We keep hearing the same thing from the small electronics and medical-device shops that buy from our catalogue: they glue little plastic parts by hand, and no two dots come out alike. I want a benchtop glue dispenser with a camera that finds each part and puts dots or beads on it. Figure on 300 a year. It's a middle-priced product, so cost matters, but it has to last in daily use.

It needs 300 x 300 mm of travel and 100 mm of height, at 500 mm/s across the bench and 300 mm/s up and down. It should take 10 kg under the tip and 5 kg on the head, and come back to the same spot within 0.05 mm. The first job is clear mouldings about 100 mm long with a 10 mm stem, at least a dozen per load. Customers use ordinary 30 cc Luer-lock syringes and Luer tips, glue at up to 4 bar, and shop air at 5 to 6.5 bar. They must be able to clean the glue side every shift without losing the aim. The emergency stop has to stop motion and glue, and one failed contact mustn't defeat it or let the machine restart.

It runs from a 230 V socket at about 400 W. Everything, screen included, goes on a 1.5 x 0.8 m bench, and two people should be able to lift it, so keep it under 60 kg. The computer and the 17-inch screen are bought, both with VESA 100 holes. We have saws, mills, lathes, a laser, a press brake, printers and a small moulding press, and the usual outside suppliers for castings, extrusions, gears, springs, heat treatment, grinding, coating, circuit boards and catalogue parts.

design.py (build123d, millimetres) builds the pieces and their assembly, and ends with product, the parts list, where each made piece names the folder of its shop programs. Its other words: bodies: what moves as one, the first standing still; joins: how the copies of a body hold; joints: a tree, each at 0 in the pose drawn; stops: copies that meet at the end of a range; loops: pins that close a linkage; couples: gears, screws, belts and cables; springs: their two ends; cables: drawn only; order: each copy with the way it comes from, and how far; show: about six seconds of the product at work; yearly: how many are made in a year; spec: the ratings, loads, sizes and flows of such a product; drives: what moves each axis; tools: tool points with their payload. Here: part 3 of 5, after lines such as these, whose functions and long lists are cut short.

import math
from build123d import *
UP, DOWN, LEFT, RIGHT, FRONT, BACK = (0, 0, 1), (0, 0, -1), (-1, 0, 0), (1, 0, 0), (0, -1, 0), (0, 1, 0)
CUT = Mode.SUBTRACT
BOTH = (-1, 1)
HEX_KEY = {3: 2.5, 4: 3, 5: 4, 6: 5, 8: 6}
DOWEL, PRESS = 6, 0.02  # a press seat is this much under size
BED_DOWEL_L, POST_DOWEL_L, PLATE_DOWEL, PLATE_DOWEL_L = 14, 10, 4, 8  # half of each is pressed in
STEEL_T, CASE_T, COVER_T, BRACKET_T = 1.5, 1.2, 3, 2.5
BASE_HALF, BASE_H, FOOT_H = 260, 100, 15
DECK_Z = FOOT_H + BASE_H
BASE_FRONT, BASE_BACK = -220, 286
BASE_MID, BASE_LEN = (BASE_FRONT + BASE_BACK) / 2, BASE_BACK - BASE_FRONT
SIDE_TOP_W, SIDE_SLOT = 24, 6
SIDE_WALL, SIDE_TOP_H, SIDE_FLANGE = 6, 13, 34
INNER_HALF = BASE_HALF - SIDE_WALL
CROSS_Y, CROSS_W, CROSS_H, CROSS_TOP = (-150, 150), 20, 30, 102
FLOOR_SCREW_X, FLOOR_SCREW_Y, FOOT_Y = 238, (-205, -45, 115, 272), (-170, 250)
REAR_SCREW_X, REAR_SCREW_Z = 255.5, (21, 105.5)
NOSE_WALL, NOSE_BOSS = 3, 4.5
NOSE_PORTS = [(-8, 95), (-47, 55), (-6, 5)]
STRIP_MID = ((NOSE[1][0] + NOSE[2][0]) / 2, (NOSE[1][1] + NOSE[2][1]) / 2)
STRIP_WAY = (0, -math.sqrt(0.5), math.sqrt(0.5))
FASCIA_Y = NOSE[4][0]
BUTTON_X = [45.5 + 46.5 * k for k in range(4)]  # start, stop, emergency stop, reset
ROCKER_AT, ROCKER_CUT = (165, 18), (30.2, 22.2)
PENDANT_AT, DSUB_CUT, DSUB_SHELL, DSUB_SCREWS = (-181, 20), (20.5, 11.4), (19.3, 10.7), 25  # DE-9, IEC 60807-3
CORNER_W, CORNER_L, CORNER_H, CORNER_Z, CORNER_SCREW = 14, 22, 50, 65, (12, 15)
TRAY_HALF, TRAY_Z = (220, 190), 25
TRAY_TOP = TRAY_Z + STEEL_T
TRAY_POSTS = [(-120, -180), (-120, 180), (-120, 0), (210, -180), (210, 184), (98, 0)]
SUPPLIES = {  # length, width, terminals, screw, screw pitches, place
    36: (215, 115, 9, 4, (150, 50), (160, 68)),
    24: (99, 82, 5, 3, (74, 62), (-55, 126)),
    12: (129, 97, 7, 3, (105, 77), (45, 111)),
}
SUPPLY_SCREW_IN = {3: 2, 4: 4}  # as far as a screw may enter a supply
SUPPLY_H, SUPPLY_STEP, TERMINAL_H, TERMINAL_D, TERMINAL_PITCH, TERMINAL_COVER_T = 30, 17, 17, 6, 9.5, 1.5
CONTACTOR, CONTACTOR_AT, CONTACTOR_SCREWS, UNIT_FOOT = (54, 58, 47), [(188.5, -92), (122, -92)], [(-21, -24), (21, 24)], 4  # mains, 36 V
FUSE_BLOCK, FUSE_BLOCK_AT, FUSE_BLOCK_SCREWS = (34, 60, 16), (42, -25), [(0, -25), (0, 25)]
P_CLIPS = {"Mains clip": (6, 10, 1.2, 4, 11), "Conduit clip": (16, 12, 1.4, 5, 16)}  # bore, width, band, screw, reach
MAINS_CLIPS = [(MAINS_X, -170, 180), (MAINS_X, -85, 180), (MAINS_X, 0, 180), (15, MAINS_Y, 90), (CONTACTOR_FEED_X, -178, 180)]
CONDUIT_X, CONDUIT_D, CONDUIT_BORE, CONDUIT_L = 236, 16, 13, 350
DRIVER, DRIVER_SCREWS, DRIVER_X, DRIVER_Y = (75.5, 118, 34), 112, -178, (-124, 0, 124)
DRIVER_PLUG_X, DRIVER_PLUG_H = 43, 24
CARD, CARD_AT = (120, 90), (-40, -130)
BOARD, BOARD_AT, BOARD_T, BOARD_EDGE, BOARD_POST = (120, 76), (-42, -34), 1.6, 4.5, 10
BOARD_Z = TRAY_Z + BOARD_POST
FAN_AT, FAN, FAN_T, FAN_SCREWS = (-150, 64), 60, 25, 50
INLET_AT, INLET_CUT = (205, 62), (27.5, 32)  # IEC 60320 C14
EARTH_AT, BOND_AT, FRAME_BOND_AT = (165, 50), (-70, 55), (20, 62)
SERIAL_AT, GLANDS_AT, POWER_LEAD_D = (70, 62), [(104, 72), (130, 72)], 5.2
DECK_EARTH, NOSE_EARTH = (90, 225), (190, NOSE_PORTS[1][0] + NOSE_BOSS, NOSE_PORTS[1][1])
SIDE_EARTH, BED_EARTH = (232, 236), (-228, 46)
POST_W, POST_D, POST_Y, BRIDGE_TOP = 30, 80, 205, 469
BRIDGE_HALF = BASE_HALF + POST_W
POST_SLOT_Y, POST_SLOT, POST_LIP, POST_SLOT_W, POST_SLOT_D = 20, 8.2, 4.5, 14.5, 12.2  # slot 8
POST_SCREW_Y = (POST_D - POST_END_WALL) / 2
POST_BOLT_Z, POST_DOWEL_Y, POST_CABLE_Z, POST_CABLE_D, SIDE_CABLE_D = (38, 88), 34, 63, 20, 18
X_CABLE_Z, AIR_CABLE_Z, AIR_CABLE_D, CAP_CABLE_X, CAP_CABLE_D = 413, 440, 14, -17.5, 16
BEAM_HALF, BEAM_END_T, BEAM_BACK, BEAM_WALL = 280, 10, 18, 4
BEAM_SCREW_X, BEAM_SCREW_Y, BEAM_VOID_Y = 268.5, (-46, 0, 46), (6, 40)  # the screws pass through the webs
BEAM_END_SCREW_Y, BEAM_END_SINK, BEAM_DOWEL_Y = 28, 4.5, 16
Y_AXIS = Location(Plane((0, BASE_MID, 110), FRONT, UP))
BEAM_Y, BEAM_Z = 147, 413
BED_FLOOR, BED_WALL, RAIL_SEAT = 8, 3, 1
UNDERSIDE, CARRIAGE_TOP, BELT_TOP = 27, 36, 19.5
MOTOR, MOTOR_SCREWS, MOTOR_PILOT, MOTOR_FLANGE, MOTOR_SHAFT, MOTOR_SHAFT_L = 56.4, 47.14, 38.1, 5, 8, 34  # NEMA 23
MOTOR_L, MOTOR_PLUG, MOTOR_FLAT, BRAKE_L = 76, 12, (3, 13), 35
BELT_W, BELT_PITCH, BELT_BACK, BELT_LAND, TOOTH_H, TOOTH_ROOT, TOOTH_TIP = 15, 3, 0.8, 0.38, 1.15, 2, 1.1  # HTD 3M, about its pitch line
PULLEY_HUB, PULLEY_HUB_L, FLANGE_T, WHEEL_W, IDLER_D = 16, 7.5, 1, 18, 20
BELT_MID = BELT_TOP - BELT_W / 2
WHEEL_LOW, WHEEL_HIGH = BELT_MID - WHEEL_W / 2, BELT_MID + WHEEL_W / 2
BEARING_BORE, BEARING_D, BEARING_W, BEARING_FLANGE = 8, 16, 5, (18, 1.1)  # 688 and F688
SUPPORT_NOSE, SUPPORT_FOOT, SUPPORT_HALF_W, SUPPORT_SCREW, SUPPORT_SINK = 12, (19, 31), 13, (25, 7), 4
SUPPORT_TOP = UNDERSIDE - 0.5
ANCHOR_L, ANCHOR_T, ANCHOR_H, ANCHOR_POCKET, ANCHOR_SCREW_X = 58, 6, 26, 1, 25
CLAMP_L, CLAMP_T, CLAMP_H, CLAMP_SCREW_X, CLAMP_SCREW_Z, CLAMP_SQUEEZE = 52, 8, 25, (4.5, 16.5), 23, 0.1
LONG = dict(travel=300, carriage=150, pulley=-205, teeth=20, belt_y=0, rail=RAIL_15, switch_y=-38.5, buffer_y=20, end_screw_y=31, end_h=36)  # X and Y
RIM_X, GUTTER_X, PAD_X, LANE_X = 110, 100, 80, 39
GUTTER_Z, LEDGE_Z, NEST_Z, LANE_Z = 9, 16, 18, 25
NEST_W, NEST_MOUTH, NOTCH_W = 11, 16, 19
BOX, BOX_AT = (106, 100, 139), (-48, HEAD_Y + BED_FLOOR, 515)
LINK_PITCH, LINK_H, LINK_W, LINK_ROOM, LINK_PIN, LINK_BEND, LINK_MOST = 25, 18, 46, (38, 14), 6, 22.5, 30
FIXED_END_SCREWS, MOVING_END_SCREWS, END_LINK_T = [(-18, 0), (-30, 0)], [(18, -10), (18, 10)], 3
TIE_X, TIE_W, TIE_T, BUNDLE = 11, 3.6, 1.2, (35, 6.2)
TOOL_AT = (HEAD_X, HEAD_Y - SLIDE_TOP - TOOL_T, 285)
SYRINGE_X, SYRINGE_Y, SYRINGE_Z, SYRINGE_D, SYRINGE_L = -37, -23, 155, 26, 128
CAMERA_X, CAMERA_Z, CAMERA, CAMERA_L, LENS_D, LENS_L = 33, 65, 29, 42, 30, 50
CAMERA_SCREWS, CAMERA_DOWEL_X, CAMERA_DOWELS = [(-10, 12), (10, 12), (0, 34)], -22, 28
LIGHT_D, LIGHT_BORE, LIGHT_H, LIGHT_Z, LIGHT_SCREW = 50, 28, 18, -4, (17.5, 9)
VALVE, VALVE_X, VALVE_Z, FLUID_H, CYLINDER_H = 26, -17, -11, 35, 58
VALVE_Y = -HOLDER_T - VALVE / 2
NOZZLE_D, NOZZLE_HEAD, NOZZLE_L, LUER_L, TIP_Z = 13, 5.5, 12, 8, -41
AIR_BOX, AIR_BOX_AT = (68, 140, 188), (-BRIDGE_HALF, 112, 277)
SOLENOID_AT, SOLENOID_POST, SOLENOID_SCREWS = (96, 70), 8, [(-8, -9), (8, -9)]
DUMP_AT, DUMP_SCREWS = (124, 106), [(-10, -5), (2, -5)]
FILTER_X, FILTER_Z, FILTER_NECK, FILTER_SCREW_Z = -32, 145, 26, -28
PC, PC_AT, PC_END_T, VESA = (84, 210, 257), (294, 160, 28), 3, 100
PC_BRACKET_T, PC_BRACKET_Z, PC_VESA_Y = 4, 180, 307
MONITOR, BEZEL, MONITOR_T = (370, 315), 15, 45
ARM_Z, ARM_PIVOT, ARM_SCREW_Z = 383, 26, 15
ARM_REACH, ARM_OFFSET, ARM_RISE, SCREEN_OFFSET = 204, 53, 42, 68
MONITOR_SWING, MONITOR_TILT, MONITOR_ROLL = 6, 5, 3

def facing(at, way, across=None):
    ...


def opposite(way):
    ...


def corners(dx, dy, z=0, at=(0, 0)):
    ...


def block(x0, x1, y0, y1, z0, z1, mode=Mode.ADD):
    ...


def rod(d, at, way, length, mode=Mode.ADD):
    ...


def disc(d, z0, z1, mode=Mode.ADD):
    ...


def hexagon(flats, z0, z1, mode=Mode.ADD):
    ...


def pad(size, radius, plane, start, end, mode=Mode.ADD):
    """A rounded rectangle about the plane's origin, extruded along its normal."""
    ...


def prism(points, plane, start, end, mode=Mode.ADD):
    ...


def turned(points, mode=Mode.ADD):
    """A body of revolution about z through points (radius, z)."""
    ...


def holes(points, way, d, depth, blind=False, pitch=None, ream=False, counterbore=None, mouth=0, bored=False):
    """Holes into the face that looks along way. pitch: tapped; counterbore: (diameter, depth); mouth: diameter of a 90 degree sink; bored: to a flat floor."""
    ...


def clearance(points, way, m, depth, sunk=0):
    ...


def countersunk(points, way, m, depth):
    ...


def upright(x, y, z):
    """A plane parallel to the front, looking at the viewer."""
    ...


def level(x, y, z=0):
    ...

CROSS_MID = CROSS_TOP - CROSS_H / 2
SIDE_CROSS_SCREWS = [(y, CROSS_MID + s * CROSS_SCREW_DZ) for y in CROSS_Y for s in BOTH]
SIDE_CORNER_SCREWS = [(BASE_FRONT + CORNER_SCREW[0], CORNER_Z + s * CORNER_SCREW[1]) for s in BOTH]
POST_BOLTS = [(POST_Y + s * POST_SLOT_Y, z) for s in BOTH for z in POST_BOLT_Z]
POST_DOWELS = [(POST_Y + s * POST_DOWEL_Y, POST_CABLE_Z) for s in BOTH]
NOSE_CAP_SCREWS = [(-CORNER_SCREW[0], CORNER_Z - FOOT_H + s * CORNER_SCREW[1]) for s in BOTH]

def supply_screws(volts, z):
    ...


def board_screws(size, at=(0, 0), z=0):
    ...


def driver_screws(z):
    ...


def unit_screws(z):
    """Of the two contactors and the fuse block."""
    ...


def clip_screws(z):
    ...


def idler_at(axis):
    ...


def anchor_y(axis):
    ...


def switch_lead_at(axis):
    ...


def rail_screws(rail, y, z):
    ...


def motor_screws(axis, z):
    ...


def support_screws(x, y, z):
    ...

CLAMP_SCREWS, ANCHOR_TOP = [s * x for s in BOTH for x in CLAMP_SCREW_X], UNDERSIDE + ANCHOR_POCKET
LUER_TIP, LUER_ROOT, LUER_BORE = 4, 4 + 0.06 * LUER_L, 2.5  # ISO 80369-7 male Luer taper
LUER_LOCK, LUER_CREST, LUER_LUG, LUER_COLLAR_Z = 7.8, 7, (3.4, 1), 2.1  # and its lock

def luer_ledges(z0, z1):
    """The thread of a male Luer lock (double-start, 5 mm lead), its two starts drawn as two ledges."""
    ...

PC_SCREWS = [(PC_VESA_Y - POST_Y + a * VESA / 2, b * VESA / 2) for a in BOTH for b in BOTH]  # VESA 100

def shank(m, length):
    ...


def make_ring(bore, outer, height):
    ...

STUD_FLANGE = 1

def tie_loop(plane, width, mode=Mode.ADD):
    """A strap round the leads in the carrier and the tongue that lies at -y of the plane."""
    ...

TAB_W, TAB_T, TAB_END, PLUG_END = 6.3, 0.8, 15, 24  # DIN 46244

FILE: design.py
def link_cheeks(x0, x1, eyes, pins):
    """Side plates from x0 to x1; outer leaves with eyes at x = eyes, inner leaves with pins at x = pins."""
    room, out = LINK_ROOM[0] / 2, LINK_W / 2
    split = (room + out) / 2
    for s in BOTH:
        block(x0, x1, s * room, s * out, -LINK_H / 2, LINK_H / 2)
        if eyes is not None:
            block(eyes, x0, s * (split + 0.1), s * out, -LINK_H / 2, LINK_H / 2)
            rod(LINK_H, (eyes, s * (split + 0.1), 0), (0, s, 0), out - split - 0.1)
            rod(LINK_PIN + 0.2, (eyes, s * split, 0), (0, s, 0), out, CUT)
        if pins is not None:
            block(x1, pins, s * room, s * (split - 0.1), -LINK_H / 2, LINK_H / 2)
            rod(LINK_H, (pins, s * room, 0), (0, s, 0), split - room - 0.1)
            rod(LINK_PIN, (pins, s * room, 0), (0, s, 0), out - room - 0.4)


LEAF = LINK_H / 2 + 0.5


def make_carrier_link():
    with BuildPart() as piece:
        link_cheeks(LEAF, LINK_PITCH - LEAF, 0, LINK_PITCH)
        for s in BOTH:
            block(6, LINK_PITCH - 6, -LINK_ROOM[0] / 2, LINK_ROOM[0] / 2, s * LINK_ROOM[1] / 2, s * LINK_H / 2)
    return piece.part


def tie_tongue(side):
    """The leads are tied down on it; side -1 in the fixed end, 1 in the moving end."""
    block(side * (TIE_X - 3.5), side * (TIE_X + 2.3), -LINK_ROOM[0] / 2 + 0.3, LINK_ROOM[0] / 2 - 0.3, side * BUNDLE[1] / 2, side * LINK_H / 2)
    tie_loop(Plane((side * TIE_X, 0, 0), (0, -side, 0), RIGHT), TIE_W + 1, CUT)


def make_carrier_fixed_end():
    start = FIXED_END_SCREWS[-1][0] - 7
    with BuildPart() as piece:
        link_cheeks(start, -LEAF, None, 0)
        block(start, -LEAF, -LINK_W / 2, LINK_W / 2, -LINK_H / 2, END_LINK_T - LINK_H / 2)
        tie_tongue(-1)
        countersunk([(*p, END_LINK_T - LINK_H / 2) for p in FIXED_END_SCREWS], UP, 4, END_LINK_T)
    return piece.part


def make_carrier_moving_end():
    end = MOVING_END_SCREWS[0][0] + 7
    with BuildPart() as piece:
        link_cheeks(LEAF, end, 0, None)
        block(LEAF, end, -LINK_W / 2, LINK_W / 2, LINK_H / 2 - END_LINK_T, LINK_H / 2)
        tie_tongue(1)
        countersunk([(*p, LINK_H / 2 - END_LINK_T) for p in MOVING_END_SCREWS], DOWN, 4, END_LINK_T)
    return piece.part


# ---------------------------------------------------------------- bought electrics

def supply_terminal(volts, k):
    """Where the wire enters from the front: L, N and earth, then the minus and the plus terminals."""
    length, _, count, *_ = SUPPLIES[volts]
    return (length - SUPPLY_STEP + TERMINAL_D) / 2, ((count - 1) / 2 - k) * TERMINAL_PITCH, TERMINAL_H


def make_supply(volts):
    """A cover roofs its terminals and shuts the row's two ends."""
    length, width, count, m, screws, _ = SUPPLIES[volts]
    room, floor = width / 2 - TERMINAL_COVER_T, TERMINAL_H - TERMINAL_D / 2
    with BuildPart() as piece:
        block(-length / 2, length / 2, -width / 2, width / 2, 0, SUPPLY_H)
        block(length / 2 - SUPPLY_STEP, length / 2, -room, room, floor, SUPPLY_H - TERMINAL_COVER_T, CUT)
        for x, y, _ in (supply_terminal(volts, k) for k in range(count)):
            block(x - TERMINAL_D, x, y - TERMINAL_D / 2, y + TERMINAL_D / 2, floor, floor + TERMINAL_D)
        with Locations((-SUPPLY_STEP / 2, 0, SUPPLY_H)), GridLocations(8, 1, int(length / 12), 1):  # vents
            Box(3, width - 24, 3, mode=CUT)
        holes(corners(*screws), DOWN, m, 5)
    return piece.part


CONTACTOR_PLUG = (-21, 0, CONTACTOR[2])  # coil and auxiliary contacts


def footed_unit(size, screws):
    """A box that is cut down to its foot round each screw."""
    w, d, h = size
    pad((w, d), 1.5, Plane.XY, 0, h)
    for x, y in screws:
        block(x - 6, x + 6, y - 5, y + 5, UNIT_FOOT, h, CUT)
    clearance([(*p, UNIT_FOOT) for p in screws], UP, 4, UNIT_FOOT)


def make_contactor():
    """Three poles run through it from front to back."""
    _, d, h = CONTACTOR
    with BuildPart() as piece:
        footed_unit(CONTACTOR, CONTACTOR_SCREWS)
        holes([(k * TERMINAL_PITCH, s * (d / 2 - 5), h) for k in (-1, 0, 1) for s in BOTH], UP, TERMINAL_D, h - TERMINAL_H - 6)
    return piece.part


FUSE_X, FUSE_TERMINAL_Y = 8.5, 15


def make_fuse_block():
    with BuildPart() as piece:
        footed_unit(FUSE_BLOCK, FUSE_BLOCK_SCREWS)
        for s in BOTH:
            pad((5, 19), 1, level(s * FUSE_X, 0), FUSE_BLOCK[2], FUSE_BLOCK[2] + 10)
    return piece.part


def make_step_driver():
    w, length, h = DRIVER
    with BuildPart() as piece:
        block(-w / 2, w / 2, -length / 2, length / 2, 0, 4)
        block(-w / 2, w / 2, 8 - length / 2, length / 2 - 8, 4, h)
        for y in (-28, 28):  # plug-in terminals: signals, and supply with motor
            block(w / 2, DRIVER_PLUG_X + 5, y - 18, y + 18, 12, DRIVER_PLUG_H)
        holes([(0, s * DRIVER_SCREWS / 2, 4) for s in BOTH], UP, 3.5, 4)
    return piece.part


CARD_PLUGS = {  # x and y on the card
    "X step": (-52, -22), "Y step": (-52, 0), "Z step": (-52, 22), "X home": (-40, 38), "Y home": (-28, 38), "Z home": (-16, 38), "dimmer": (-4, 38),
    "signals": (10, 38), "supply": (26, 38), "serial": (42, 38), "start": (52, 14), "stop": (52, 0), "pendant": (-30, -38),
}
CARD_PLUG_H = 10


def make_motion_card():
    with BuildPart() as piece:
        pad(CARD, 2, Plane.XY, 0, BOARD_T)
        block(-10, 10, -10, 10, BOARD_T, BOARD_T + 1.6)
        for x, y in CARD_PLUGS.values():
            block(x - 4.5, x + 4.5, y - 4, y + 4, BOARD_T, CARD_PLUG_H)
        holes(board_screws(CARD), DOWN, 3.2, BOARD_T)
    return piece.part


BUTTON_DEPTH, BUTTON_TAB = 33, 4


def button_barrel(contacts=(0,)):
    disc(16, 7 - BUTTON_DEPTH, 0)
    for x, y in ((s * BUTTON_TAB, k * BUTTON_TAB) for s in BOTH for k in contacts):
        block(x - 0.4, x + 0.4, y - 1.4, y + 1.4, -BUTTON_DEPTH, 0)


def make_push_button():
    with BuildPart() as piece:
        button_barrel()
        turned([(0, 0), (9.5, 0), (9.5, 0.8), (8, 2), (0, 2)])
        disc(12.2, -4.5, 2, CUT)
    return piece.part


def make_button_cap():
    with BuildPart() as piece:
        turned([(0, -2), (6, -2), (6, 2.3, 0.5), (0, 2.3)])
    return piece.part


def make_emergency_stop():
    with BuildPart() as piece:
        button_barrel(BOTH)
        disc(19, 0, 5)
        disc(10.2, -8, 5, CUT)
    return piece.part


def make_stop_mushroom():
    with BuildPart() as piece:
        turned([(0, -4), (5, -4), (5, 9), (10, 9), (12, 12), (12, 19, 3), (0, 20)])
    return piece.part

def snap_body(cut, panel, depth):
    """The part of a snap-in unit behind its rim, with a barb at each end."""
    pad((cut[0] - 0.3, cut[1] - 0.3), 1.6, Plane.XY, -depth, 0)
    for s in BOTH:
        prism([(s * (cut[0] / 2 - 1), -panel), (s * (cut[0] / 2 + 0.5), -panel), (s * (cut[0] / 2 - 1), -panel - 10)], Plane.XZ, -5, 5)


ROCKER_TABS, ROCKER_DEPTH = [(x, y) for x in (-5, 5) for y in (-5, 5)], 26


def make_rocker_switch():
    with BuildPart() as piece:
        pad((33, 25), 1.5, Plane.XY, 0, 2.2)
        snap_body(ROCKER_CUT, NOSE_WALL, 17)
        block(-11.1, 11.1, -8.1, 8.1, -6, 2.2, CUT)
        for x, y in ROCKER_TABS:
            block(x - 3.15, x + 3.15, y - 0.4, y + 0.4, -ROCKER_DEPTH, -17)
    return piece.part


def make_rocker():
    with BuildPart() as piece:
        prism([(-11, -6), (11, -6), (11, 6.5), (0, 3.5), (-11, 3)], Plane.XZ, -8, 8)
    return piece.part


INLET_TABS, INLET_DEPTH = [(-7, 2), (7, 2), (0, 10)], 48  # L, N, earth


def make_mains_inlet():
    with BuildPart() as piece:
        pad((31, 36), 2, Plane.XY, 0, 3)
        snap_body(INLET_CUT, STEEL_T, INLET_DEPTH - 8)
        prism([(-12, -3), (12, -3), (12, 8), (7, 13), (-7, 13), (-12, 8)], Plane.XY, -14, 3, CUT)
        block(-10, 10, -14, -6, 2, 3, CUT)  # fuse drawer
        for x, y in INLET_TABS:
            block(x - 1, x + 1, y - 2, y + 2, -INLET_DEPTH, 0)
    return piece.part


def make_d_sub():
    with BuildPart() as piece:
        pad((31, 12.5), 1.5, Plane.XY, 0, 1)
        prism([(-8.5, 4, 2), (-7, -4, 2), (7, -4, 2), (8.5, 4, 2)], Plane.XY, 1, 7)
        pad(DSUB_SHELL, 2.5, Plane.XY, -9, 0)
        holes([(2.77 * k, 1.42, 7) for k in range(-2, 3)] + [(2.77 * (k + 0.5), -1.42, 7) for k in range(-2, 2)], UP, 1.1, 5)
        holes([(s * DSUB_SCREWS / 2, 0, 1) for s in BOTH], UP, 3.1, 1)
    return piece.part


JACK_POST_H, JACK_POST_L, UNC_4 = 5.8, 6, 2.85


def make_jack_post():
    """M3 into the panel; the plug's locking screw goes into its 4-40 UNC socket."""
    with BuildPart() as piece:
        hexagon(4.75, 0, JACK_POST_H)
        turned([(0, 0), (1.5, 0), *shank(3, JACK_POST_L)])
        disc(UNC_4, 1, JACK_POST_H, CUT)
    return piece.part


def make_fan():
    with BuildPart() as piece:
        pad((FAN, FAN), 4, Plane.XY, 0, FAN_T)
        disc(57, 0, FAN_T, CUT)
        disc(31, 0, FAN_T - 2)
        block(-29, 29, -1.5, 1.5, 0, 3)
        with Locations((0, 0, 14)), PolarLocations(21, 7):
            Box(13, 15, 1, rotation=(50, 0, 0))
        holes(corners(FAN_SCREWS, FAN_SCREWS), DOWN, 4.3, FAN_T)
    return piece.part


def make_dimmer():
    """From the back of the panel."""
    with BuildPart() as piece:
        disc(16.5, -8.5, 0)
        disc(7, 0, 7)
        disc(6.05, -4, 7, CUT)
    return piece.part


def make_dimmer_shaft():
    with BuildPart() as piece:
        disc(6, -3.9, 18)
        block(1.5, 3, -3, 3, 8, 18, CUT)
    return piece.part


def fluted(d, z0, z1, flutes):
    with BuildSketch(Plane.XY.offset(z0)) as outline:
        Circle(d / 2)
        with PolarLocations(d / 2 + 0.6, flutes):
            Circle(1.3, mode=CUT)
    extrude(outline.sketch, z1 - z0)


KNOB_SCREW_Z = 13


def make_dimmer_knob():
    with BuildPart() as piece:
        disc(20, 5, 8)
        fluted(15, 8, 22, 10)
        disc(7.5, 5, 8, CUT)
        disc(6, 8, 18, CUT)
        rod(3, (0, 0, KNOB_SCREW_Z), RIGHT, 10, CUT)
    return piece.part


USB_SHELL = (12.2, 2.6)


def make_camera():
    """From the C-mount's face."""
    with BuildPart() as piece:
        pad((CAMERA, CAMERA), 2, Plane.XY, 0, CAMERA_L)
        disc(25.4, 0, 5, CUT)
        pad(USB_SHELL, 1, Plane.XY, CAMERA_L - 6, CAMERA_L, CUT)
        holes([(x, CAMERA / 2, z) for x, z in CAMERA_SCREWS], BACK, 3, 5)
    return piece.part


CAMERA_PLUG_L = 32


def make_camera_plug():
    with BuildPart() as piece:
        pad((20, 11), 2, Plane.XY, 0, 22)
        pad([v + 2 * PRESS for v in USB_SHELL], 1, Plane.XY, -6, 0)
        disc(9, 22, CAMERA_PLUG_L)
    return piece.part


def make_lens():
    r = LENS_D / 2
    with BuildPart() as piece:
        turned([(0, 4), (12.7, 4), (12.7, 0), (r - 1.5, 0), (r - 1.5, -8), (r, -8), (r, -19), (r - 1, -19), (r - 1, -23), (r, -23), (r, -LENS_L, 0.5),
                (r - 2, -LENS_L), (r - 4, 3 - LENS_L), (0, 3 - LENS_L)])
    return piece.part


def make_ring_light():
    r = LIGHT_D / 2
    with BuildPart() as piece:
        turned([(LIGHT_BORE / 2, 0), (r, 0, 1), (r, -LIGHT_H, 1), (r - 2, -LIGHT_H), (LIGHT_BORE / 2, 8 - LIGHT_H)])
        holes([(s * LIGHT_SCREW[0], LIGHT_SCREW[1], 0) for s in BOTH], UP, 3, 8)
    return piece.part


def make_light_diffuser():
    with BuildPart() as piece:
        turned([(LIGHT_BORE / 2 - 1, 0), (LIGHT_BORE / 2, 0), (LIGHT_BORE / 2, 8 - LIGHT_H), (LIGHT_D / 2 - 2, -LIGHT_H), (LIGHT_BORE / 2 - 1, -LIGHT_H)])
    return piece.part


PC_NUTS = [(0, POST_Y + y - PC_AT[1], PC_BRACKET_Z + z - PC_AT[2]) for y, z in PC_SCREWS]


def make_pc():
    """From its lower front corner at the bracket."""
    w, d, h = PC
    with BuildPart() as piece:
        pad((w, d), 4, level(w / 2, d / 2), PC_END_T, h - PC_END_T)
        for x in (10, 27, 66, 77):
            block(x - 2, x + 2, 0, 2, 0, h, CUT)
        with Locations((w, d / 2, h / 2)), GridLocations(1, 12, 1, 16):  # cooling fins
            Box(8, 6, h, mode=CUT)
        rod(11, (49, 0, 217), FRONT, 1.5)
        rod(4, (49, 0, 205), FRONT, 1)
        holes(PC_NUTS, LEFT, 4, 8)
    return piece.part


def make_pc_end_plate():
    w, d, _ = PC
    with BuildPart() as piece:
        pad((w, d), 4, Plane.XY, 0, PC_END_T)
        for x in (-26, 0, 26):
            pad((20, d - 44), 2, level(x, 0), 0, PC_END_T, CUT)
    return piece.part


def make_monitor():
    """From the middle of the bezel's face; y runs back."""
    w, h = MONITOR
    with BuildPart() as piece:
        pad((w, h), 4, Plane.XZ, -22, 0)
        with BuildSketch(Plane.XZ.offset(-22)):
            RectangleRounded(w - 30, h - 30, 12)
        with BuildSketch(Plane.XZ.offset(-MONITOR_T)):
            RectangleRounded(w - 110, h - 100, 12)
        loft()
        block(BEZEL - w / 2, w / 2 - BEZEL, 0, 4, BEZEL + 6 - h / 2, h / 2 - BEZEL, CUT)
        holes([(x, MONITOR_T, z) for x, z, _ in corners(VESA, VESA)], BACK, 4, 8)  # VESA 100
    return piece.part


def make_screen():
    w, h = MONITOR
    with BuildPart() as piece:
        block(BEZEL + 1 - w / 2, w / 2 - BEZEL - 1, 2, 4, BEZEL + 7 - h / 2, h / 2 - BEZEL - 1)
    return piece.part


CLIP_AT, CLIP_L, CLIP_T, MONITOR_TIE_X = (-45, 14, MONITOR[1] / 2), 36, 1.5, -6
BEAM_CLIPS = [(x, BEAM_Y + BEAM_BACK, 452) for x in (140, -30)]


def make_cable_clip(d):
    t, r = CLIP_T, d / 2
    with BuildPart() as piece:
        prism([(-7, 0), (7, 0), (7, t), (-r, t), (-r, t + d), (4, t + d), (4, 2 * t + d), (-r - t, 2 * t + d, t), (-r - t, t), (-7, t)], Plane.YZ, -CLIP_L / 2, CLIP_L / 2)
    return piece.part


ARM_FOOT_T, VESA_T = 6, 3


def make_arm_foot():
    """About the swing pin."""
    with BuildPart() as piece:
        pad((POST_D + 6, 46), 4, Plane.YZ, -ARM_PIVOT, ARM_FOOT_T - ARM_PIVOT)
        for z in (-22, 14.1):
            block(-ARM_PIVOT, 0, -10, 10, z, z + 7.9)
            disc(20, z, z + 7.9)
        disc(10, -29, 24)
        clearance([(ARM_FOOT_T - ARM_PIVOT, y, z) for y, z, _ in corners(2 * POST_SCREW_Y, 2 * ARM_SCREW_Z)], RIGHT, 5, ARM_FOOT_T)
    return piece.part


def make_monitor_arm():
    with BuildPart() as piece:
        disc(22, -14, 14)
        prism([(0, -9), (ARM_REACH - 12, -9, 6), (ARM_REACH - 12, -ARM_OFFSET - 8), (ARM_REACH + 12, -ARM_OFFSET - 8), (ARM_REACH + 12, 9, 14), (0, 9)], Plane.XY, -14, 14)
        block(ARM_REACH - 12, ARM_REACH + 12, -ARM_OFFSET - 8, 8 - ARM_OFFSET, 0, ARM_RISE)
        rod(22, (ARM_REACH - 12, -ARM_OFFSET, ARM_RISE), RIGHT, 24)
        rod(8.1, (ARM_REACH - 12, -ARM_OFFSET, ARM_RISE), RIGHT, 24, CUT)
        disc(10.1, -14, 14, CUT)
    return piece.part


def make_arm_head():
    """About the tilt pin."""
    plate = Plane(Pos(0, MONITOR_T - SCREEN_OFFSET, 0) * Rot(0, MONITOR_ROLL, 0) * Location(Plane.XZ))
    with BuildPart() as piece:
        pad((VESA + 16, VESA + 16), 8, plate, -VESA_T, 0)
        for x in (-17.1, 12.1):
            block(x, x + 5, MONITOR_T - SCREEN_OFFSET, 0, -11, 11)
            rod(22, (x, 0, 0), RIGHT, 5)
        rod(8, (-20, 0, 0), RIGHT, 40)
        clearance([plate.from_local_coords(p) for p in corners(VESA, VESA)], FRONT, 4, VESA_T)
    return piece.part


# ---------------------------------------------------------------- bought air and glue parts

UNION_OUT, UNION_IN, ELBOW_H, ELBOW_REACH = 22, 11, 12, 18.5
ELBOW_D, ELBOW_HEAD_D, ELBOW_HEAD_Z, ELBOW_HEAD_H, SUPPLY_ELBOW_H = 10.5, 6, 14.5, 5.5, 38


def make_union():
    """From the face of its hexagon that seats on the panel."""
    with BuildPart() as piece:
        hexagon(14, 0, 4)
        turned([(2, -UNION_IN), (4.5, -UNION_IN), (4.5, -9), (6, -9), (6, 0), (5, 4), (5, UNION_OUT - 3), (3.5, UNION_OUT - 3), (3.5, UNION_OUT - 1.5),
                (5, UNION_OUT - 1.5), (5, UNION_OUT), (2, UNION_OUT)])
        disc(4, -UNION_IN, UNION_OUT, CUT)
    return piece.part


def elbow(thread, thread_l, flats, tube, body, h=ELBOW_H):
    neck = h - ELBOW_H + 4
    with BuildPart() as piece:
        disc(thread, -thread_l, 0)
        hexagon(flats, 0, neck)
        turned([(0, neck), (body / 2 - 1, neck), (body / 2 - 1, h + body / 2 - 0.5, 2), (0, h + body / 2 - 0.5)])
        rod(body, (0, 0, h), RIGHT, ELBOW_REACH - 2.2)
        rod(body - 2, (0, 0, h), RIGHT, ELBOW_REACH)
        rod(tube, (-1.5, 0, h), RIGHT, ELBOW_REACH + 1.5, CUT)
        disc(tube - 1.5, -thread_l, h, CUT)
    return piece.part


def make_glue_elbow():
    return elbow(5, 4, 8, 4, ELBOW_D)


def make_air_elbow():
    with BuildPart() as piece:
        add(make_glue_elbow())
        disc(ELBOW_HEAD_D - PRESS, ELBOW_HEAD_Z, ELBOW_HEAD_Z + ELBOW_HEAD_H, CUT)
    return piece.part


def make_elbow_head():
    """The bright socket head of the stem that an air elbow swivels on."""
    top = ELBOW_HEAD_Z + ELBOW_HEAD_H
    with BuildPart() as piece:
        turned([(0, ELBOW_HEAD_Z), (ELBOW_HEAD_D / 2, ELBOW_HEAD_Z), (ELBOW_HEAD_D / 2, top, 0.6), (0, top)])
        hexagon(HEX_KEY[3], top - 2, top, CUT)
    return piece.part


def make_supply_elbow():
    return elbow(12, UNION_IN, 22, 6, 14, SUPPLY_ELBOW_H)


SOLENOID_OUTLETS, SOLENOID_PORT_Y, SOLENOID_ELBOW_Z, SOLENOID_TEE, SOLENOID_COIL = (9.5, -9.5), 21, 24, 15, 76


def make_solenoid_valve():
    with BuildPart() as piece:
        block(-35, 42, -13.5, 13.5, 0, 18)
        block(42, SOLENOID_COIL, -11, 11, 0.5, 17.5)
        for x in SOLENOID_OUTLETS:
            rod(9, (x, 13.5, 9), BACK, 8)
            rod(10.5, (x, SOLENOID_PORT_Y, 3), UP, SOLENOID_ELBOW_Z - 3)
        rod(9, (0, -13.5, 9), FRONT, 8)
        rod(12, (-SOLENOID_TEE, -SOLENOID_PORT_Y, 9), RIGHT, 2 * SOLENOID_TEE)
        holes([(*p, 0) for p in SOLENOID_SCREWS], DOWN, 3.3, 18)
    return piece.part


DUMP_T, DUMP_COIL, DUMP_PORTS = 15, 34, [(-10, 5, 25), (2, 5, 25)]  # in, out


def make_dump_valve():
    """Without current it shuts off the regulator and vents the syringe."""
    with BuildPart() as piece:
        block(-16, 10, -10, 10, 0, DUMP_T)
        block(10, DUMP_COIL, -7.5, 7.5, 0.5, DUMP_T - 0.5)
        for at in DUMP_PORTS:
            rod(9, at, DOWN, at[2] - DUMP_T)
        holes([(-16, 5, DUMP_T / 2)], LEFT, 3, 3)  # exhaust
        holes([(*p, 0) for p in DUMP_SCREWS], DOWN, 3.3, DUMP_T)
    return piece.part


REGULATOR_PORTS, REGULATOR_PORT_Y = [(11, -39), (0, -27), (-11, -39)], 27  # in, gauge, out: x and z


def make_regulator():
    """From the back of the panel."""
    with BuildPart() as piece:
        pad((35, 35), 3, Plane.XY, -47, 0)
        disc(28, 0, 9)
        fluted(26, 9, 34, 14)
        for x, z in REGULATOR_PORTS:
            rod(9, (x, REGULATOR_PORT_Y, z), FRONT, 10)
    return piece.part


GAUGE_PORT = (0, -16, REGULATOR_PORTS[1][1] - CASE_T)


def make_gauge():
    with BuildPart() as piece:
        turned([(0, -20), (20, -20), (20, 0), (21.5, 0), (21.5, 5, 1.5), (18.5, 5), (18.5, 1.5), (0, 1.5)])
        disc(12, GAUGE_PORT[2] - 6, -20)
        rod(9, GAUGE_PORT, BACK, 14)
        with Locations((0, 0, 1.5)):
            with PolarLocations(15.5, 11, -45, 297):  # scale
                Box(3.5, 0.7, 0.6, mode=CUT)
            Box(26, 1.2, 1.6, rotation=(0, 0, 35))
            Cylinder(2.2, 2.4)
    return piece.part


FILTER_PORT, FILTER_BODY_H, BOWL_THREAD, BOWL_RIBS = (0, 34, -18), 54, 8, 10


def make_filter_regulator():
    """From the underside of its bracket."""
    with BuildPart() as piece:
        pad((40, 40), 6, Plane.XY, -36, 0)
        disc(40, -FILTER_BODY_H, -36)
        disc(36, -FILTER_BODY_H, BOWL_THREAD - FILTER_BODY_H, CUT)
        disc(FILTER_NECK, 0, 10)
        fluted(23, 10, 42, 12)
        rod(12, (-20, 0, FILTER_PORT[2]), LEFT, 6)
        rod(32, (-26, 0, FILTER_PORT[2]), LEFT, 20)  # its gauge
        rod(14, FILTER_PORT, FRONT, 2 * FILTER_PORT[1] - 4)
        rod(11, (0, -FILTER_PORT[1], FILTER_PORT[2]), BACK, 4)
        rod(15, (0, -FILTER_PORT[1], FILTER_PORT[2]), BACK, 2)  # release ring
        holes([(0, -FILTER_PORT[1], FILTER_PORT[2])], FRONT, 8, 12)  # shop air
    return piece.part


def make_filter_bowl():
    with BuildPart() as piece:
        turned([(18, BOWL_THREAD), (18, -48, 14), (4, -48), (4, -60), (0, -60), (0, -46), (16, -46, 12), (16, BOWL_THREAD)])
        with Locations((0, 0, -18)), PolarLocations(18, BOWL_RIBS):
            Box(2, 2, 32)
    return piece.part


BARREL_R = SYRINGE_D / 2 - 0.05


def make_syringe():
    """From the tip of its Luer cone, round which stands the lock collar."""
    r, root, ledge = BARREL_R, LUER_LOCK / 2 + 0.1, LUER_L - 1 - LUER_LUG[1]
    with BuildPart() as piece:
        luer_ledges(LUER_COLLAR_Z, ledge)
        turned([(0, 0), (LUER_TIP / 2, 0), (LUER_ROOT / 2, LUER_L), (root, LUER_L), (root, LUER_COLLAR_Z), (5.2, LUER_COLLAR_Z),
                (5.2, LUER_L), (r, 22, 8), (r, SYRINGE_L), (0, SYRINGE_L)])
        pad((44, 28), 8, Plane.XY, SYRINGE_L - 3, SYRINGE_L)
        turned([(0, 0), (1, 0), (1, LUER_L + 1), (4, LUER_L + 1.5), (r - 1.5, 22.5, 7), (r - 1.5, SYRINGE_L), (0, SYRINGE_L)], CUT)
    return piece.part


def make_syringe_piston():
    r = BARREL_R - 1.5
    with BuildPart() as piece:
        turned([(0, 0), (r, 8), (r, 20), (r - 1, 20), (r - 1, 9), (0, 1.5)])
    return piece.part


ADAPTER_H, ADAPTER_FITTING_H = 13, 14


def make_syringe_adapter():
    """From the barrel's rim; it plugs the mouth and hooks under the flange with a quarter turn."""
    with BuildPart() as piece:
        prism([(-26, -7), (26, -7), (26, 6, 2), (8, 9), (8, ADAPTER_H), (-8, ADAPTER_H), (-8, 9), (-26, 6, 2)], Plane.XZ, -11, 11)
        disc(48.5, -3.1, 0, CUT)
        block(-15, 15, -11, 11, -7, 0, CUT)
        disc(2 * BARREL_R - 3, -9, 0)
        disc(2.5, -9, ADAPTER_H, CUT)
    return piece.part


def make_adapter_fitting():
    return make_ring(4, 9, ADAPTER_FITTING_H)


FEED_FITTING_L = 20


def luer_lugs(top):
    """The two lugs of a female Luer lock."""
    w, t = LUER_LUG
    with BuildSketch(Plane.XY.offset(top - t)) as lugs:
        Circle(LUER_LOCK / 2)
        Circle(3, mode=CUT)
        Rectangle(2 * LUER_LOCK, w, mode=Mode.INTERSECT)
    extrude(lugs.sketch, t, dir=UP)


def make_feed_fitting():
    """Female Luer lock to a 4 mm tube; from the syringe's tip."""
    top = LUER_L - 1
    with BuildPart() as piece:
        luer_lugs(top)
        turned([(2, -FEED_FITTING_L), (4.5, -FEED_FITTING_L), (4.5, -2), (3.3, -2), (3.3, top), (LUER_ROOT / 2 - 0.03, top), (LUER_TIP / 2, 0)])
    return piece.part


def make_dispensing_tip():
    low = -NOZZLE_L - LUER_L
    with BuildPart() as piece:
        luer_lugs(-NOZZLE_L - 1)
        turned([(LUER_ROOT / 2 - 0.03, -NOZZLE_L - 1), (3.2, -NOZZLE_L - 1), (2.8, low - 6), (1.5, low - 11), (0.64, low - 11),
                (0.64, TIP_Z), (0.42, TIP_Z), (0.42, low - 8), (LUER_TIP / 2, low - 2), (LUER_TIP / 2, low)])
    return piece.part


WORK_STEM = 10


def make_workpiece():
    """A clear moulding as it lies in a nest: paddle on the lane, stem between the pads, hub in the notch."""
    axis = NEST_Z + WORK_STEM / 2
    with BuildPart() as piece:
        rod(WORK_STEM, (LANE_X - 3, 0, axis), RIGHT, PAD_X - LANE_X + 5)
        rod(NOTCH_W - 1, (PAD_X + 2, 0, axis), RIGHT, RIM_X - PAD_X - 5)
        chamfer([e for e in piece.edges().filter_by(GeomType.CIRCLE) if e.radius > WORK_STEM / 2], 1.5)
        pad((34, 20), 8, level(LANE_X - 17.5, 0), LANE_Z, LANE_Z + 3)
        rod(WORK_STEM - 4, (RIM_X, 0, axis), LEFT, RIM_X - LANE_X, CUT)
    return piece.part


# ---------------------------------------------------------------- places and order of assembly

PLACES, BODIES, JOINS, STANDARD, JOINTS, STOPS, COUPLES, DRIVES = {}, {"frame": []}, [], {}, [], [], [], []
SCREW_NORMS = {"Cap": "ISO4762", "Button": "ISO7380", "Flat": "ISO10642", "Set": "ISO4026"}
ORIGIN, EARTH_TABS = (0, 0, 0), {}


def located(place):
    return place if isinstance(place, Location) else Location(place)


class Station:
    """Where a unit is put together: its steps, the frame that its places are given in, and the body that they move with."""

    def __init__(self, frame=ORIGIN, body="frame", steps=None):
        self.frame, self.body, self.steps = located(frame), body, [] if steps is None else steps

    def at(self, place=ORIGIN, body=None):
        return Station(self.frame * located(place), body or self.body, self.steps)

    def aside(self, place=ORIGIN, body=None):
        return Station(self.frame * located(place), body or self.body)

    def point(self, p=ORIGIN):
        return [round(v, 4) for v in (self.frame * Location(p)).position]

    def way(self, v):
        return [round(c, 6) for c in (self.frame * Location(v)).position - self.frame.position]

    def copy(self, piece, place=ORIGIN, body=None):
        PLACES.setdefault(piece, []).append(self.frame * located(place))
        name = f"{piece}-{len(PLACES[piece])}"
        BODIES.setdefault(body or self.body, []).append(name)
        return name

    def put(self, names, way=UP, travel=60, **how):
        straight = {"from": self.way(way), "travel": travel} if self.steps and not {"path", "in_place"} & how.keys() else {}
        self.steps.append({"put": names, **straight, **how})
        return names

    def fit(self, piece, place=ORIGIN, way=UP, travel=60, join=None, **how):
        name = self.put([self.copy(piece, place)], way, travel, **how)[0]
        JOINS.extend([[name, *join]] if join else [])
        return name

    def insert(self, piece, points, way, travel=30, join=None, across=None, backward=False):
        """Copies whose z looks along way; they come from that side, or backward from the other."""
        names = self.put([self.copy(piece, facing(p, way, across)) for p in points], opposite(way) if backward else way, travel)
        JOINS.extend([name, *join] for name in names if join)
        return names

    def screws(self, head, m, length, points, way):  # those in the axes, on the head and on the fan go in with thread locker
        piece = f"{head} screw M{m}x{length}"
        STANDARD[piece] = {"bought": f"{SCREW_NORMS[head]} M{m}x{length}", "finish": "blackened steel" if head in ("Cap", "Set") else "zinc steel"}
        return self.insert(piece, points, way, length + 15)

    def take(self, name, unit, way=UP, travel=60, **how):
        step = {"put": [f"@{name}"], **({} if "path" in how else {"from": self.way(way), "travel": travel}), **how}
        self.steps += [{"group": name, "steps": unit.steps}, step]

    def joint(self, name, kind, moves, at=ORIGIN, axis=UP, **more):
        JOINTS.append({"name": name, "type": kind, "on": self.body, "moves": moves, "at": self.point(at), "axis": self.way(axis), **more})


HAND = {-1: "Left", 1: "Right"}
line = Station()
nose = line.aside((0, BASE_FRONT, FOOT_H))
rear = line.aside(upright(0, BASE_BACK + STEEL_T, 0))
box = line.at(BOX_AT, "head")
tool = line.aside(TOOL_AT, "slide")
valve = tool.aside((VALVE_X, VALVE_Y, VALVE_Z))
air = line.at(AIR_BOX_AT)
air_case, air_hood = air.aside(), air.aside()
solenoid = air_case.at(facing((-SOLENOID_POST, *SOLENOID_AT), LEFT, UP))
dump = air_case.at(facing((-SOLENOID_POST, *DUMP_AT), LEFT, UP))
air_filter = line.at((-BRIDGE_HALF + FILTER_X, POST_Y, FILTER_Z - BRACKET_T))
arm = line.at(Location((BRIDGE_HALF + ARM_PIVOT, POST_Y, ARM_Z), MONITOR_SWING), "monitor arm")
arm_head = arm.at(Location((ARM_REACH, -ARM_OFFSET, ARM_RISE), (MONITOR_TILT, 0, 0)), "monitor")
monitor = arm_head.at(Location((0, -SCREEN_OFFSET, 0), (0, MONITOR_ROLL, 0)))


def clip_screw(clip, piece):
    _, _, band, m, reach = P_CLIPS[piece]
    clip.screws("Button", m, 2 * m, [(reach, 0, 2 * band)], UP)


CONDUIT_Z = CROSS_TOP - CROSS_H - P_CLIPS["Conduit clip"][2] - CONDUIT_D / 2


def build_frame():
    line.put([line.copy("Cross member", (0, y, CROSS_MID)) for y in CROSS_Y])
    for s in BOTH:
        out = (s, 0, 0)
        line.fit(f"{HAND[s]} base side", (s * BASE_HALF, BASE_MID, FOOT_H), out)
        line.screws("Flat", 6, 20, [(s * BASE_HALF, *p) for p in SIDE_CROSS_SCREWS], out)
        line.fit("Corner block", facing((s * INNER_HALF, BASE_FRONT, CORNER_Z), out, BACK), FRONT)
        line.screws("Flat", 4, 16, [(s * BASE_HALF, *p) for p in SIDE_CORNER_SCREWS], out)
    conduit, hangers = line.aside(), [facing((CONDUIT_X, y, CROSS_TOP - CROSS_H), DOWN, LEFT) for y in CROSS_Y]
    pipe = conduit.fit("Mains conduit", facing((CONDUIT_X, -CONDUIT_L / 2, CONDUIT_Z), BACK))
    for place, way in zip(hangers, (FRONT, BACK)):
        conduit.fit("Conduit clip", place, way, join=(pipe, "clamp"))
    line.take("conduit", conduit, path=[[-20, 0, 0], [0, 0, -70]])
    for place in hangers:
        clip_screw(line.at(place), "Conduit clip")
    floor = line.aside((0, 0, FOOT_H))
    floor.insert("Tray standoff", [(*p, 0) for p in TRAY_POSTS], UP, join=(floor.fit("Floor"), "press"), backward=True)
    line.take("floor", floor, DOWN)
    line.screws("Button", 4, 8, [(s * FLOOR_SCREW_X, y, FOOT_H) for s in BOTH for y in FLOOR_SCREW_Y], DOWN)
    line.insert("Foot", [(s * FLOOR_SCREW_X, y, FOOT_H) for s in BOTH for y in FOOT_Y], UP, backward=True)
    for s in BOTH:
        inward, column = (-s, 0, 0), line.aside()
        name = column.fit(f"{HAND[s]} post", (s * BASE_HALF, POST_Y, FOOT_H))
        column.insert("Post dowel", [(s * (BASE_HALF + POST_DOWEL_L / 2), *p) for p in POST_DOWELS], inward, join=(name, "press"))
        column.insert("Bed dowel", [(s * BEAM_SCREW_X, POST_Y + (BED_DOWEL_L - POST_D) / 2, BEAM_Z - BEAM_DOWEL_Y)], FRONT, join=(name, "press"))
        for y, z in POST_BOLTS[::-1]:
            column.fit("Slot nut", facing((s * (BASE_HALF + POST_LIP), y, z), inward, UP), DOWN, z + 10)
        line.take(f"{HAND[s]} post", column, (s, 0, 0))
        line.screws("Cap", 8, 16, [(s * INNER_HALF, *p) for p in POST_BOLTS], inward)
        line.insert("Base bush", [(s * INNER_HALF, POST_Y, POST_CABLE_Z)], inward, join=(f"{HAND[s]} base side-1", "snap"), across=BACK)
        line.fit(f"{HAND[s]} post cap", (s * BASE_HALF, POST_Y, BRIDGE_TOP - COVER_T))
        line.screws("Button", 3, 10, [(s * (BASE_HALF + POST_W * 2 / 3), POST_Y + k * POST_SCREW_Y, BRIDGE_TOP) for k in BOTH], UP)
    line.insert("Air box bush", [(-BRIDGE_HALF, POST_Y, AIR_CABLE_Z)], LEFT, join=("Left post-1", "snap"), across=UP)
    line.insert("Post bush", [(BASE_HALF, POST_Y, X_CABLE_Z)], LEFT, join=("Right post-1", "snap"), across=UP)
    line.insert("Cap bush", [(CAP_CABLE_X - BASE_HALF, POST_Y, BRIDGE_TOP)], UP, join=("Left post cap-1", "snap"), across=BACK)


BUTTONS = {name: nose.at(facing((x, *STRIP_MID), STRIP_WAY, RIGHT)) for name, x in zip(("start", "stop", "emergency stop", "reset"), BUTTON_X)}
rocker = nose.at(upright(ROCKER_AT[0], FASCIA_Y, ROCKER_AT[1]))
inlet = rear.at(facing((*INLET_AT, 0), DOWN, LEFT))
y_unit = line.aside(Y_AXIS)
NUT_H, TAG_T, LOCK_T = 3.2, 0.8, 0.5
EARTH_TAGS = [rear.at(Location((*EARTH_AT, STEEL_T + LOCK_T + k * (LOCK_T + TAG_T + NUT_H)), 90 * (k + 1))) for k in range(2)]
BOND_TAGS = [rear.at(Location((*BOND_AT, STEEL_T + LOCK_T + k * TAG_T), turn)) for k, turn in enumerate((210, 60, 120))]  # left side, right deck, left deck
FRAME_TAGS = [rear.at(Location((*FRAME_BOND_AT, STEEL_T + LOCK_T + k * TAG_T), turn)) for k, turn in enumerate((-75, -35, 45))]  # right side, front panel, Y bed
NOSE_TAG = nose.at(facing(NOSE_EARTH, BACK, RIGHT)).at((0, 0, LOCK_T))
BED_TAG = y_unit.at(facing((*BED_EARTH, -BED_FLOOR - LOCK_T), DOWN, BACK))
SIDE_TAGS = {s: line.at(facing((s * SIDE_EARTH[0], SIDE_EARTH[1], FOOT_H + STEEL_T + SIDE_WALL + LOCK_T), UP, (-s, 0, 0))) for s in BOTH}
DECKS = {s: line.aside((s * (BASE_HALF - SIDE_TOP_W), BASE_MID, DECK_Z)) for s in BOTH}
DECK_TAGS = {s: DECKS[s].at(facing((s * (DECK_EARTH[0] + SIDE_TOP_W - BASE_HALF), DECK_EARTH[1] - BASE_MID, -STEEL_T - STUD_FLANGE - LOCK_T), DOWN, BACK)) for s in BOTH}


def fit_tags(*tags, piece="Ring terminal"):
    """Terminals on an earth stud, between a toothed washer and a nut."""
    tags[0].fit("Toothed washer M4", (0, 0, -LOCK_T))
    for tag in tags:
        name = tag.fit(piece)
    tags[-1].fit("Nut M4", Location((0, 0, TAG_T), 30))
    return name


def screw_tab(tag):
    tag.fit("Toothed washer M4", (0, 0, -LOCK_T))
    EARTH_TABS[tag] = tag.fit("Earth tab")
    tag.screws("Button", 4, 6, [(0, 0, TAB_T)], UP)


def plug_in(tag, *way_out):
    """Each earth lead is nutted to the rear panel, and pushed onto its tab once both pieces are there."""
    line.at(tag.frame).fit("Earth plug", path=[tag.way((12, 0, 0)), *way_out], join=(EARTH_TABS[tag], "press"))


def supply_place(volts):
    return Location((*SUPPLIES[volts][-1], TRAY_TOP), -90)


def build_electrics():
    tray = line.aside()
    sheet = tray.fit("Electrics tray", (0, 0, TRAY_Z))
    tray.insert("Clinch nut M3", driver_screws(TRAY_Z), DOWN, join=(sheet, "press"))
    tray.insert("Clinch nut M4", unit_screws(TRAY_Z) + clip_screws(TRAY_Z), DOWN, join=(sheet, "press"))
    tray.insert("Board standoff", board_screws(CARD, CARD_AT, TRAY_Z) + board_screws(BOARD, BOARD_AT, TRAY_Z), UP, join=(sheet, "press"), backward=True)
    for volts, (_, _, _, m, *_) in SUPPLIES.items():
        tray.fit(f"Supply {volts} V", supply_place(volts))
        tray.insert(f"Toothed washer M{m}", supply_screws(volts, TRAY_Z), DOWN)
        tray.screws("Button", m, round(LOCK_T + STEEL_T + SUPPLY_SCREW_IN[m]), supply_screws(volts, TRAY_Z - LOCK_T), DOWN)
    tray.insert("Step driver", [(DRIVER_X, y, TRAY_TOP) for y in DRIVER_Y], UP)
    tray.screws("Cap", 3, 8, driver_screws(TRAY_TOP + 4), UP)
    for piece, size, at in (("Motion card", CARD, CARD_AT), ("Relay board", BOARD, BOARD_AT)):
        tray.fit(piece, (*at, BOARD_Z))
        tray.screws("Button", 3, 6, board_screws(size, at, BOARD_Z + BOARD_T), UP)
    line.take("electrics", tray, path=[[0, 0, 5], [0, BASE_LEN, 0]])
    line.screws("Button", 4, 8, [(*p, TRAY_TOP) for p in TRAY_POSTS], UP)
    line.insert("Contactor", [(*p, TRAY_TOP) for p in CONTACTOR_AT], UP, 90, across=RIGHT)
    line.fit("Fuse block", (*FUSE_BLOCK_AT, TRAY_TOP), travel=90)
    line.screws("Cap", 4, 10, unit_screws(TRAY_TOP + UNIT_FOOT), UP)
    for x, y, turn in MAINS_CLIPS:
        clip = line.at(Location((x, y, TRAY_TOP), turn))
        clip.fit("Mains clip", travel=30)
        clip_screw(clip, "Mains clip")
    for tag in SIDE_TAGS.values():
        screw_tab(tag)

def build_panels():
    panel = nose.fit("Front panel")
    screw_tab(NOSE_TAG)
    for name, button in BUTTONS.items():
        case, head, stroke = ("Emergency stop", "Stop mushroom", 4) if name == "emergency stop" else ("Push button", "Button cap", 2.5)
        button.put([button.copy(case), button.copy(head, body=f"{name} button")])
        button.insert("Button nut", [(0, 0, -NOSE_WALL)], DOWN, 50, across=RIGHT)
        button.joint(name, "slide", f"{name} button", range=[-stroke, 0], holds_by=[f"{case}-{len(PLACES[case])}", f"{head}-{len(PLACES[head])}"])
    pair = rocker.put([rocker.copy("Rocker switch"), rocker.copy("Rocker", body="rocker")])
    rocker.joint("power", "hinge", "rocker", axis=BACK, range=[0, 18], holds_by=pair)
    JOINS.append([pair[0], panel, "snap"])
    nose.fit("Serial socket", upright(PENDANT_AT[0], FASCIA_Y, PENDANT_AT[1]), FRONT)
    nose.insert("Jack post", [(PENDANT_AT[0] + s * DSUB_SCREWS / 2, FASCIA_Y - 1, PENDANT_AT[1]) for s in BOTH], FRONT)
    for s in BOTH:
        nose.fit("Nose cap", (s * (BASE_HALF - COVER_T / 2), 0, 0), (s, 0, 0))
        nose.screws("Button", 4, 10, [(s * BASE_HALF, *p) for p in NOSE_PORTS], (s, 0, 0))
    line.take("nose", nose, FRONT)
    for s in BOTH:
        line.at(nose.frame).screws("Button", 4, 10, [(s * BASE_HALF, *p) for p in NOSE_CAP_SCREWS], (s, 0, 0))

    panel = rear.fit("Rear panel")
    rear.insert("Earth stud", [(*p, 0) for p in (EARTH_AT, BOND_AT, FRAME_BOND_AT)], UP, join=(panel, "press"), backward=True)  # a ribbed head, clinched flush, holds each
    for tag in EARTH_TAGS:
        fit_tags(tag)
    fit_tags(*BOND_TAGS)
    fit_tags(*FRAME_TAGS)
    inlet.fit("Mains inlet", travel=70, join=(panel, "snap"))
    rear.fit("Fan", (*FAN_AT, STEEL_T))
    rear.screws("Cap", 4, 30, corners(FAN_SCREWS, FAN_SCREWS, 0, FAN_AT), DOWN)
    rear.insert("Nut M4", corners(FAN_SCREWS, FAN_SCREWS, STEEL_T + FAN_T, FAN_AT), UP)
    rear.insert("Serial socket", [(*SERIAL_AT, 0)], DOWN, across=LEFT)
    rear.insert("Jack post", [(SERIAL_AT[0] + s * DSUB_SCREWS / 2, SERIAL_AT[1], -1) for s in BOTH], DOWN)
    rear.insert("Nut M3", [(SERIAL_AT[0] + s * DSUB_SCREWS / 2, SERIAL_AT[1], STEEL_T) for s in BOTH], UP, across=BACK)
    rear.insert("Cable gland", [(*p, 0) for p in GLANDS_AT], DOWN, across=BACK)
    rear.insert("Gland nut", [(*p, STEEL_T) for p in GLANDS_AT], UP, across=BACK)
    line.take("rear panel", rear, BACK, 80)
    line.at(rear.frame).screws("Button", 4, 10, [(s * REAR_SCREW_X, z, 0) for s in BOTH for z in REAR_SCREW_Z], DOWN)
    plug_in(BED_TAG)
    plug_in(NOSE_TAG, [0, 70, 0], [0, 0, BASE_H])
    for tag in SIDE_TAGS.values():
        plug_in(tag, [0, -30, 0], [0, 0, BASE_H])


def piece_of(axis, name):
    return name if axis is LONG else f"Z {name.lower()}"


def fit_rails(bed, name, axis, rails, bush="Lead bush"):
    rail = axis["rail"]
    bed.insert(bush, [(*switch_lead_at(axis), 0)], UP, join=(name, "snap"))
    for y in rails:
        bed.fit(piece_of(axis, "Rail"), (0, y, -RAIL_SEAT))
        bed.screws("Cap", rail["screw"], 16 if axis is LONG else 10, rail_screws(rail, y, rail["h"] - rail["sink"] - RAIL_SEAT), UP)


def fit_motor(bed, axis, name, plug_turn, **rating):
    centre, rotor = (axis["pulley"], axis["belt_y"]), f"{name} rotor"
    motor = bed.aside((*centre, -BED_FLOOR))
    unit = [motor.copy(piece_of(axis, "Motor"), Location(ORIGIN, plug_turn)), motor.copy(piece_of(axis, "Rotor"), body=rotor)]
    motor.put(unit + ([motor.copy("Z brake", Location((0, 0, -MOTOR_L), plug_turn))] if rating.get("brake") else []))
    hub = motor.at((0, 0, BED_FLOOR + WHEEL_LOW - PULLEY_HUB_L), rotor)
    hub.fit(piece_of(axis, "Pulley"))
    hub.screws("Set", 4, 4, [(MOTOR_SHAFT / 2 + 3.5, 0, PULLEY_HUB_L / 2)], RIGHT)  # on the shaft's flat
    hub.screws("Set", 4, 4, [(0, MOTOR_SHAFT / 2 + 4, PULLEY_HUB_L / 2)], BACK)
    bed.take(f"{name} motor", motor, DOWN, 160)
    bed.screws("Cap", 4, 12, motor_screws(axis, -BED_FLOOR - MOTOR_FLANGE), DOWN)
    DRIVES.append({"joint": name, "by": unit, **rating})


def fit_idler(bed, axis, name):
    """Each bearing is pressed in by its outer ring and slides over the sleeve; only the fork grips the pin."""
    holder, wheel = bed.aside((*idler_at(axis), 0)), bed.aside((*idler_at(axis), 0))
    fork_copy, idler_copy = holder.fit("Fork"), wheel.at(body=f"{name} idler").fit("Idler", (0, 0, BELT_MID))
    for way, z in ((DOWN, WHEEL_LOW), (UP, WHEEL_HIGH - BEARING_W)):
        outer = wheel.put([wheel.copy("Inner ring", (0, 0, z)), wheel.copy("Outer ring", (0, 0, z), f"{name} idler")], way)[1]
        JOINS.append([outer, idler_copy, "press"])
        if way == DOWN:
            wheel.fit("Idler sleeve", (0, 0, BELT_MID))
    holder.take(f"{name} idler", wheel, LEFT)
    holder.fit("Idler pin", join=(fork_copy, "press"))
    return holder


def fit_belt(bed, axis, name, body, pose):
    """The belt is threaded through its fork and clamped into a loop on the bench; the slack loop drops over the pulley."""
    loop, centre = Station(bed.frame, bed.body, fit_idler(bed, axis, name).steps), (axis["pulley"], axis["belt_y"])
    belt = loop.fit(piece_of(axis, "Belt"), (*centre, BELT_TOP - BELT_W), in_place="threaded")
    anchor = loop.at((pose, anchor_y(axis), 0), body)
    clamp = anchor.fit("Belt clamp", path=[anchor.way((0, 3, 0)), anchor.way((0, 0, 50))])
    anchor.fit("Belt anchor", way=FRONT)
    anchor.screws("Flat", 3, 12, [(x, -ANCHOR_T, CLAMP_SCREW_Z) for x in CLAMP_SCREWS], FRONT)
    bed.take(f"{name} belt", loop)
    support, seat = bed.aside((*centre, 0)), (0, 0, SUPPORT_TOP - BEARING_W)
    bracket = support.fit("Shaft support")
    outer = support.put([support.copy("Support inner ring", seat, f"{name} rotor"), support.copy("Support outer ring", seat)])[1]
    JOINS.append([outer, bracket, "press"])
    bed.take(f"{name} shaft support", support)
    bed.screws("Cap", 4, 30, support_screws(*centre, SUPPORT_TOP - SUPPORT_SINK), UP)  # the shaft centres it while the belt is still slack
    return belt, clamp
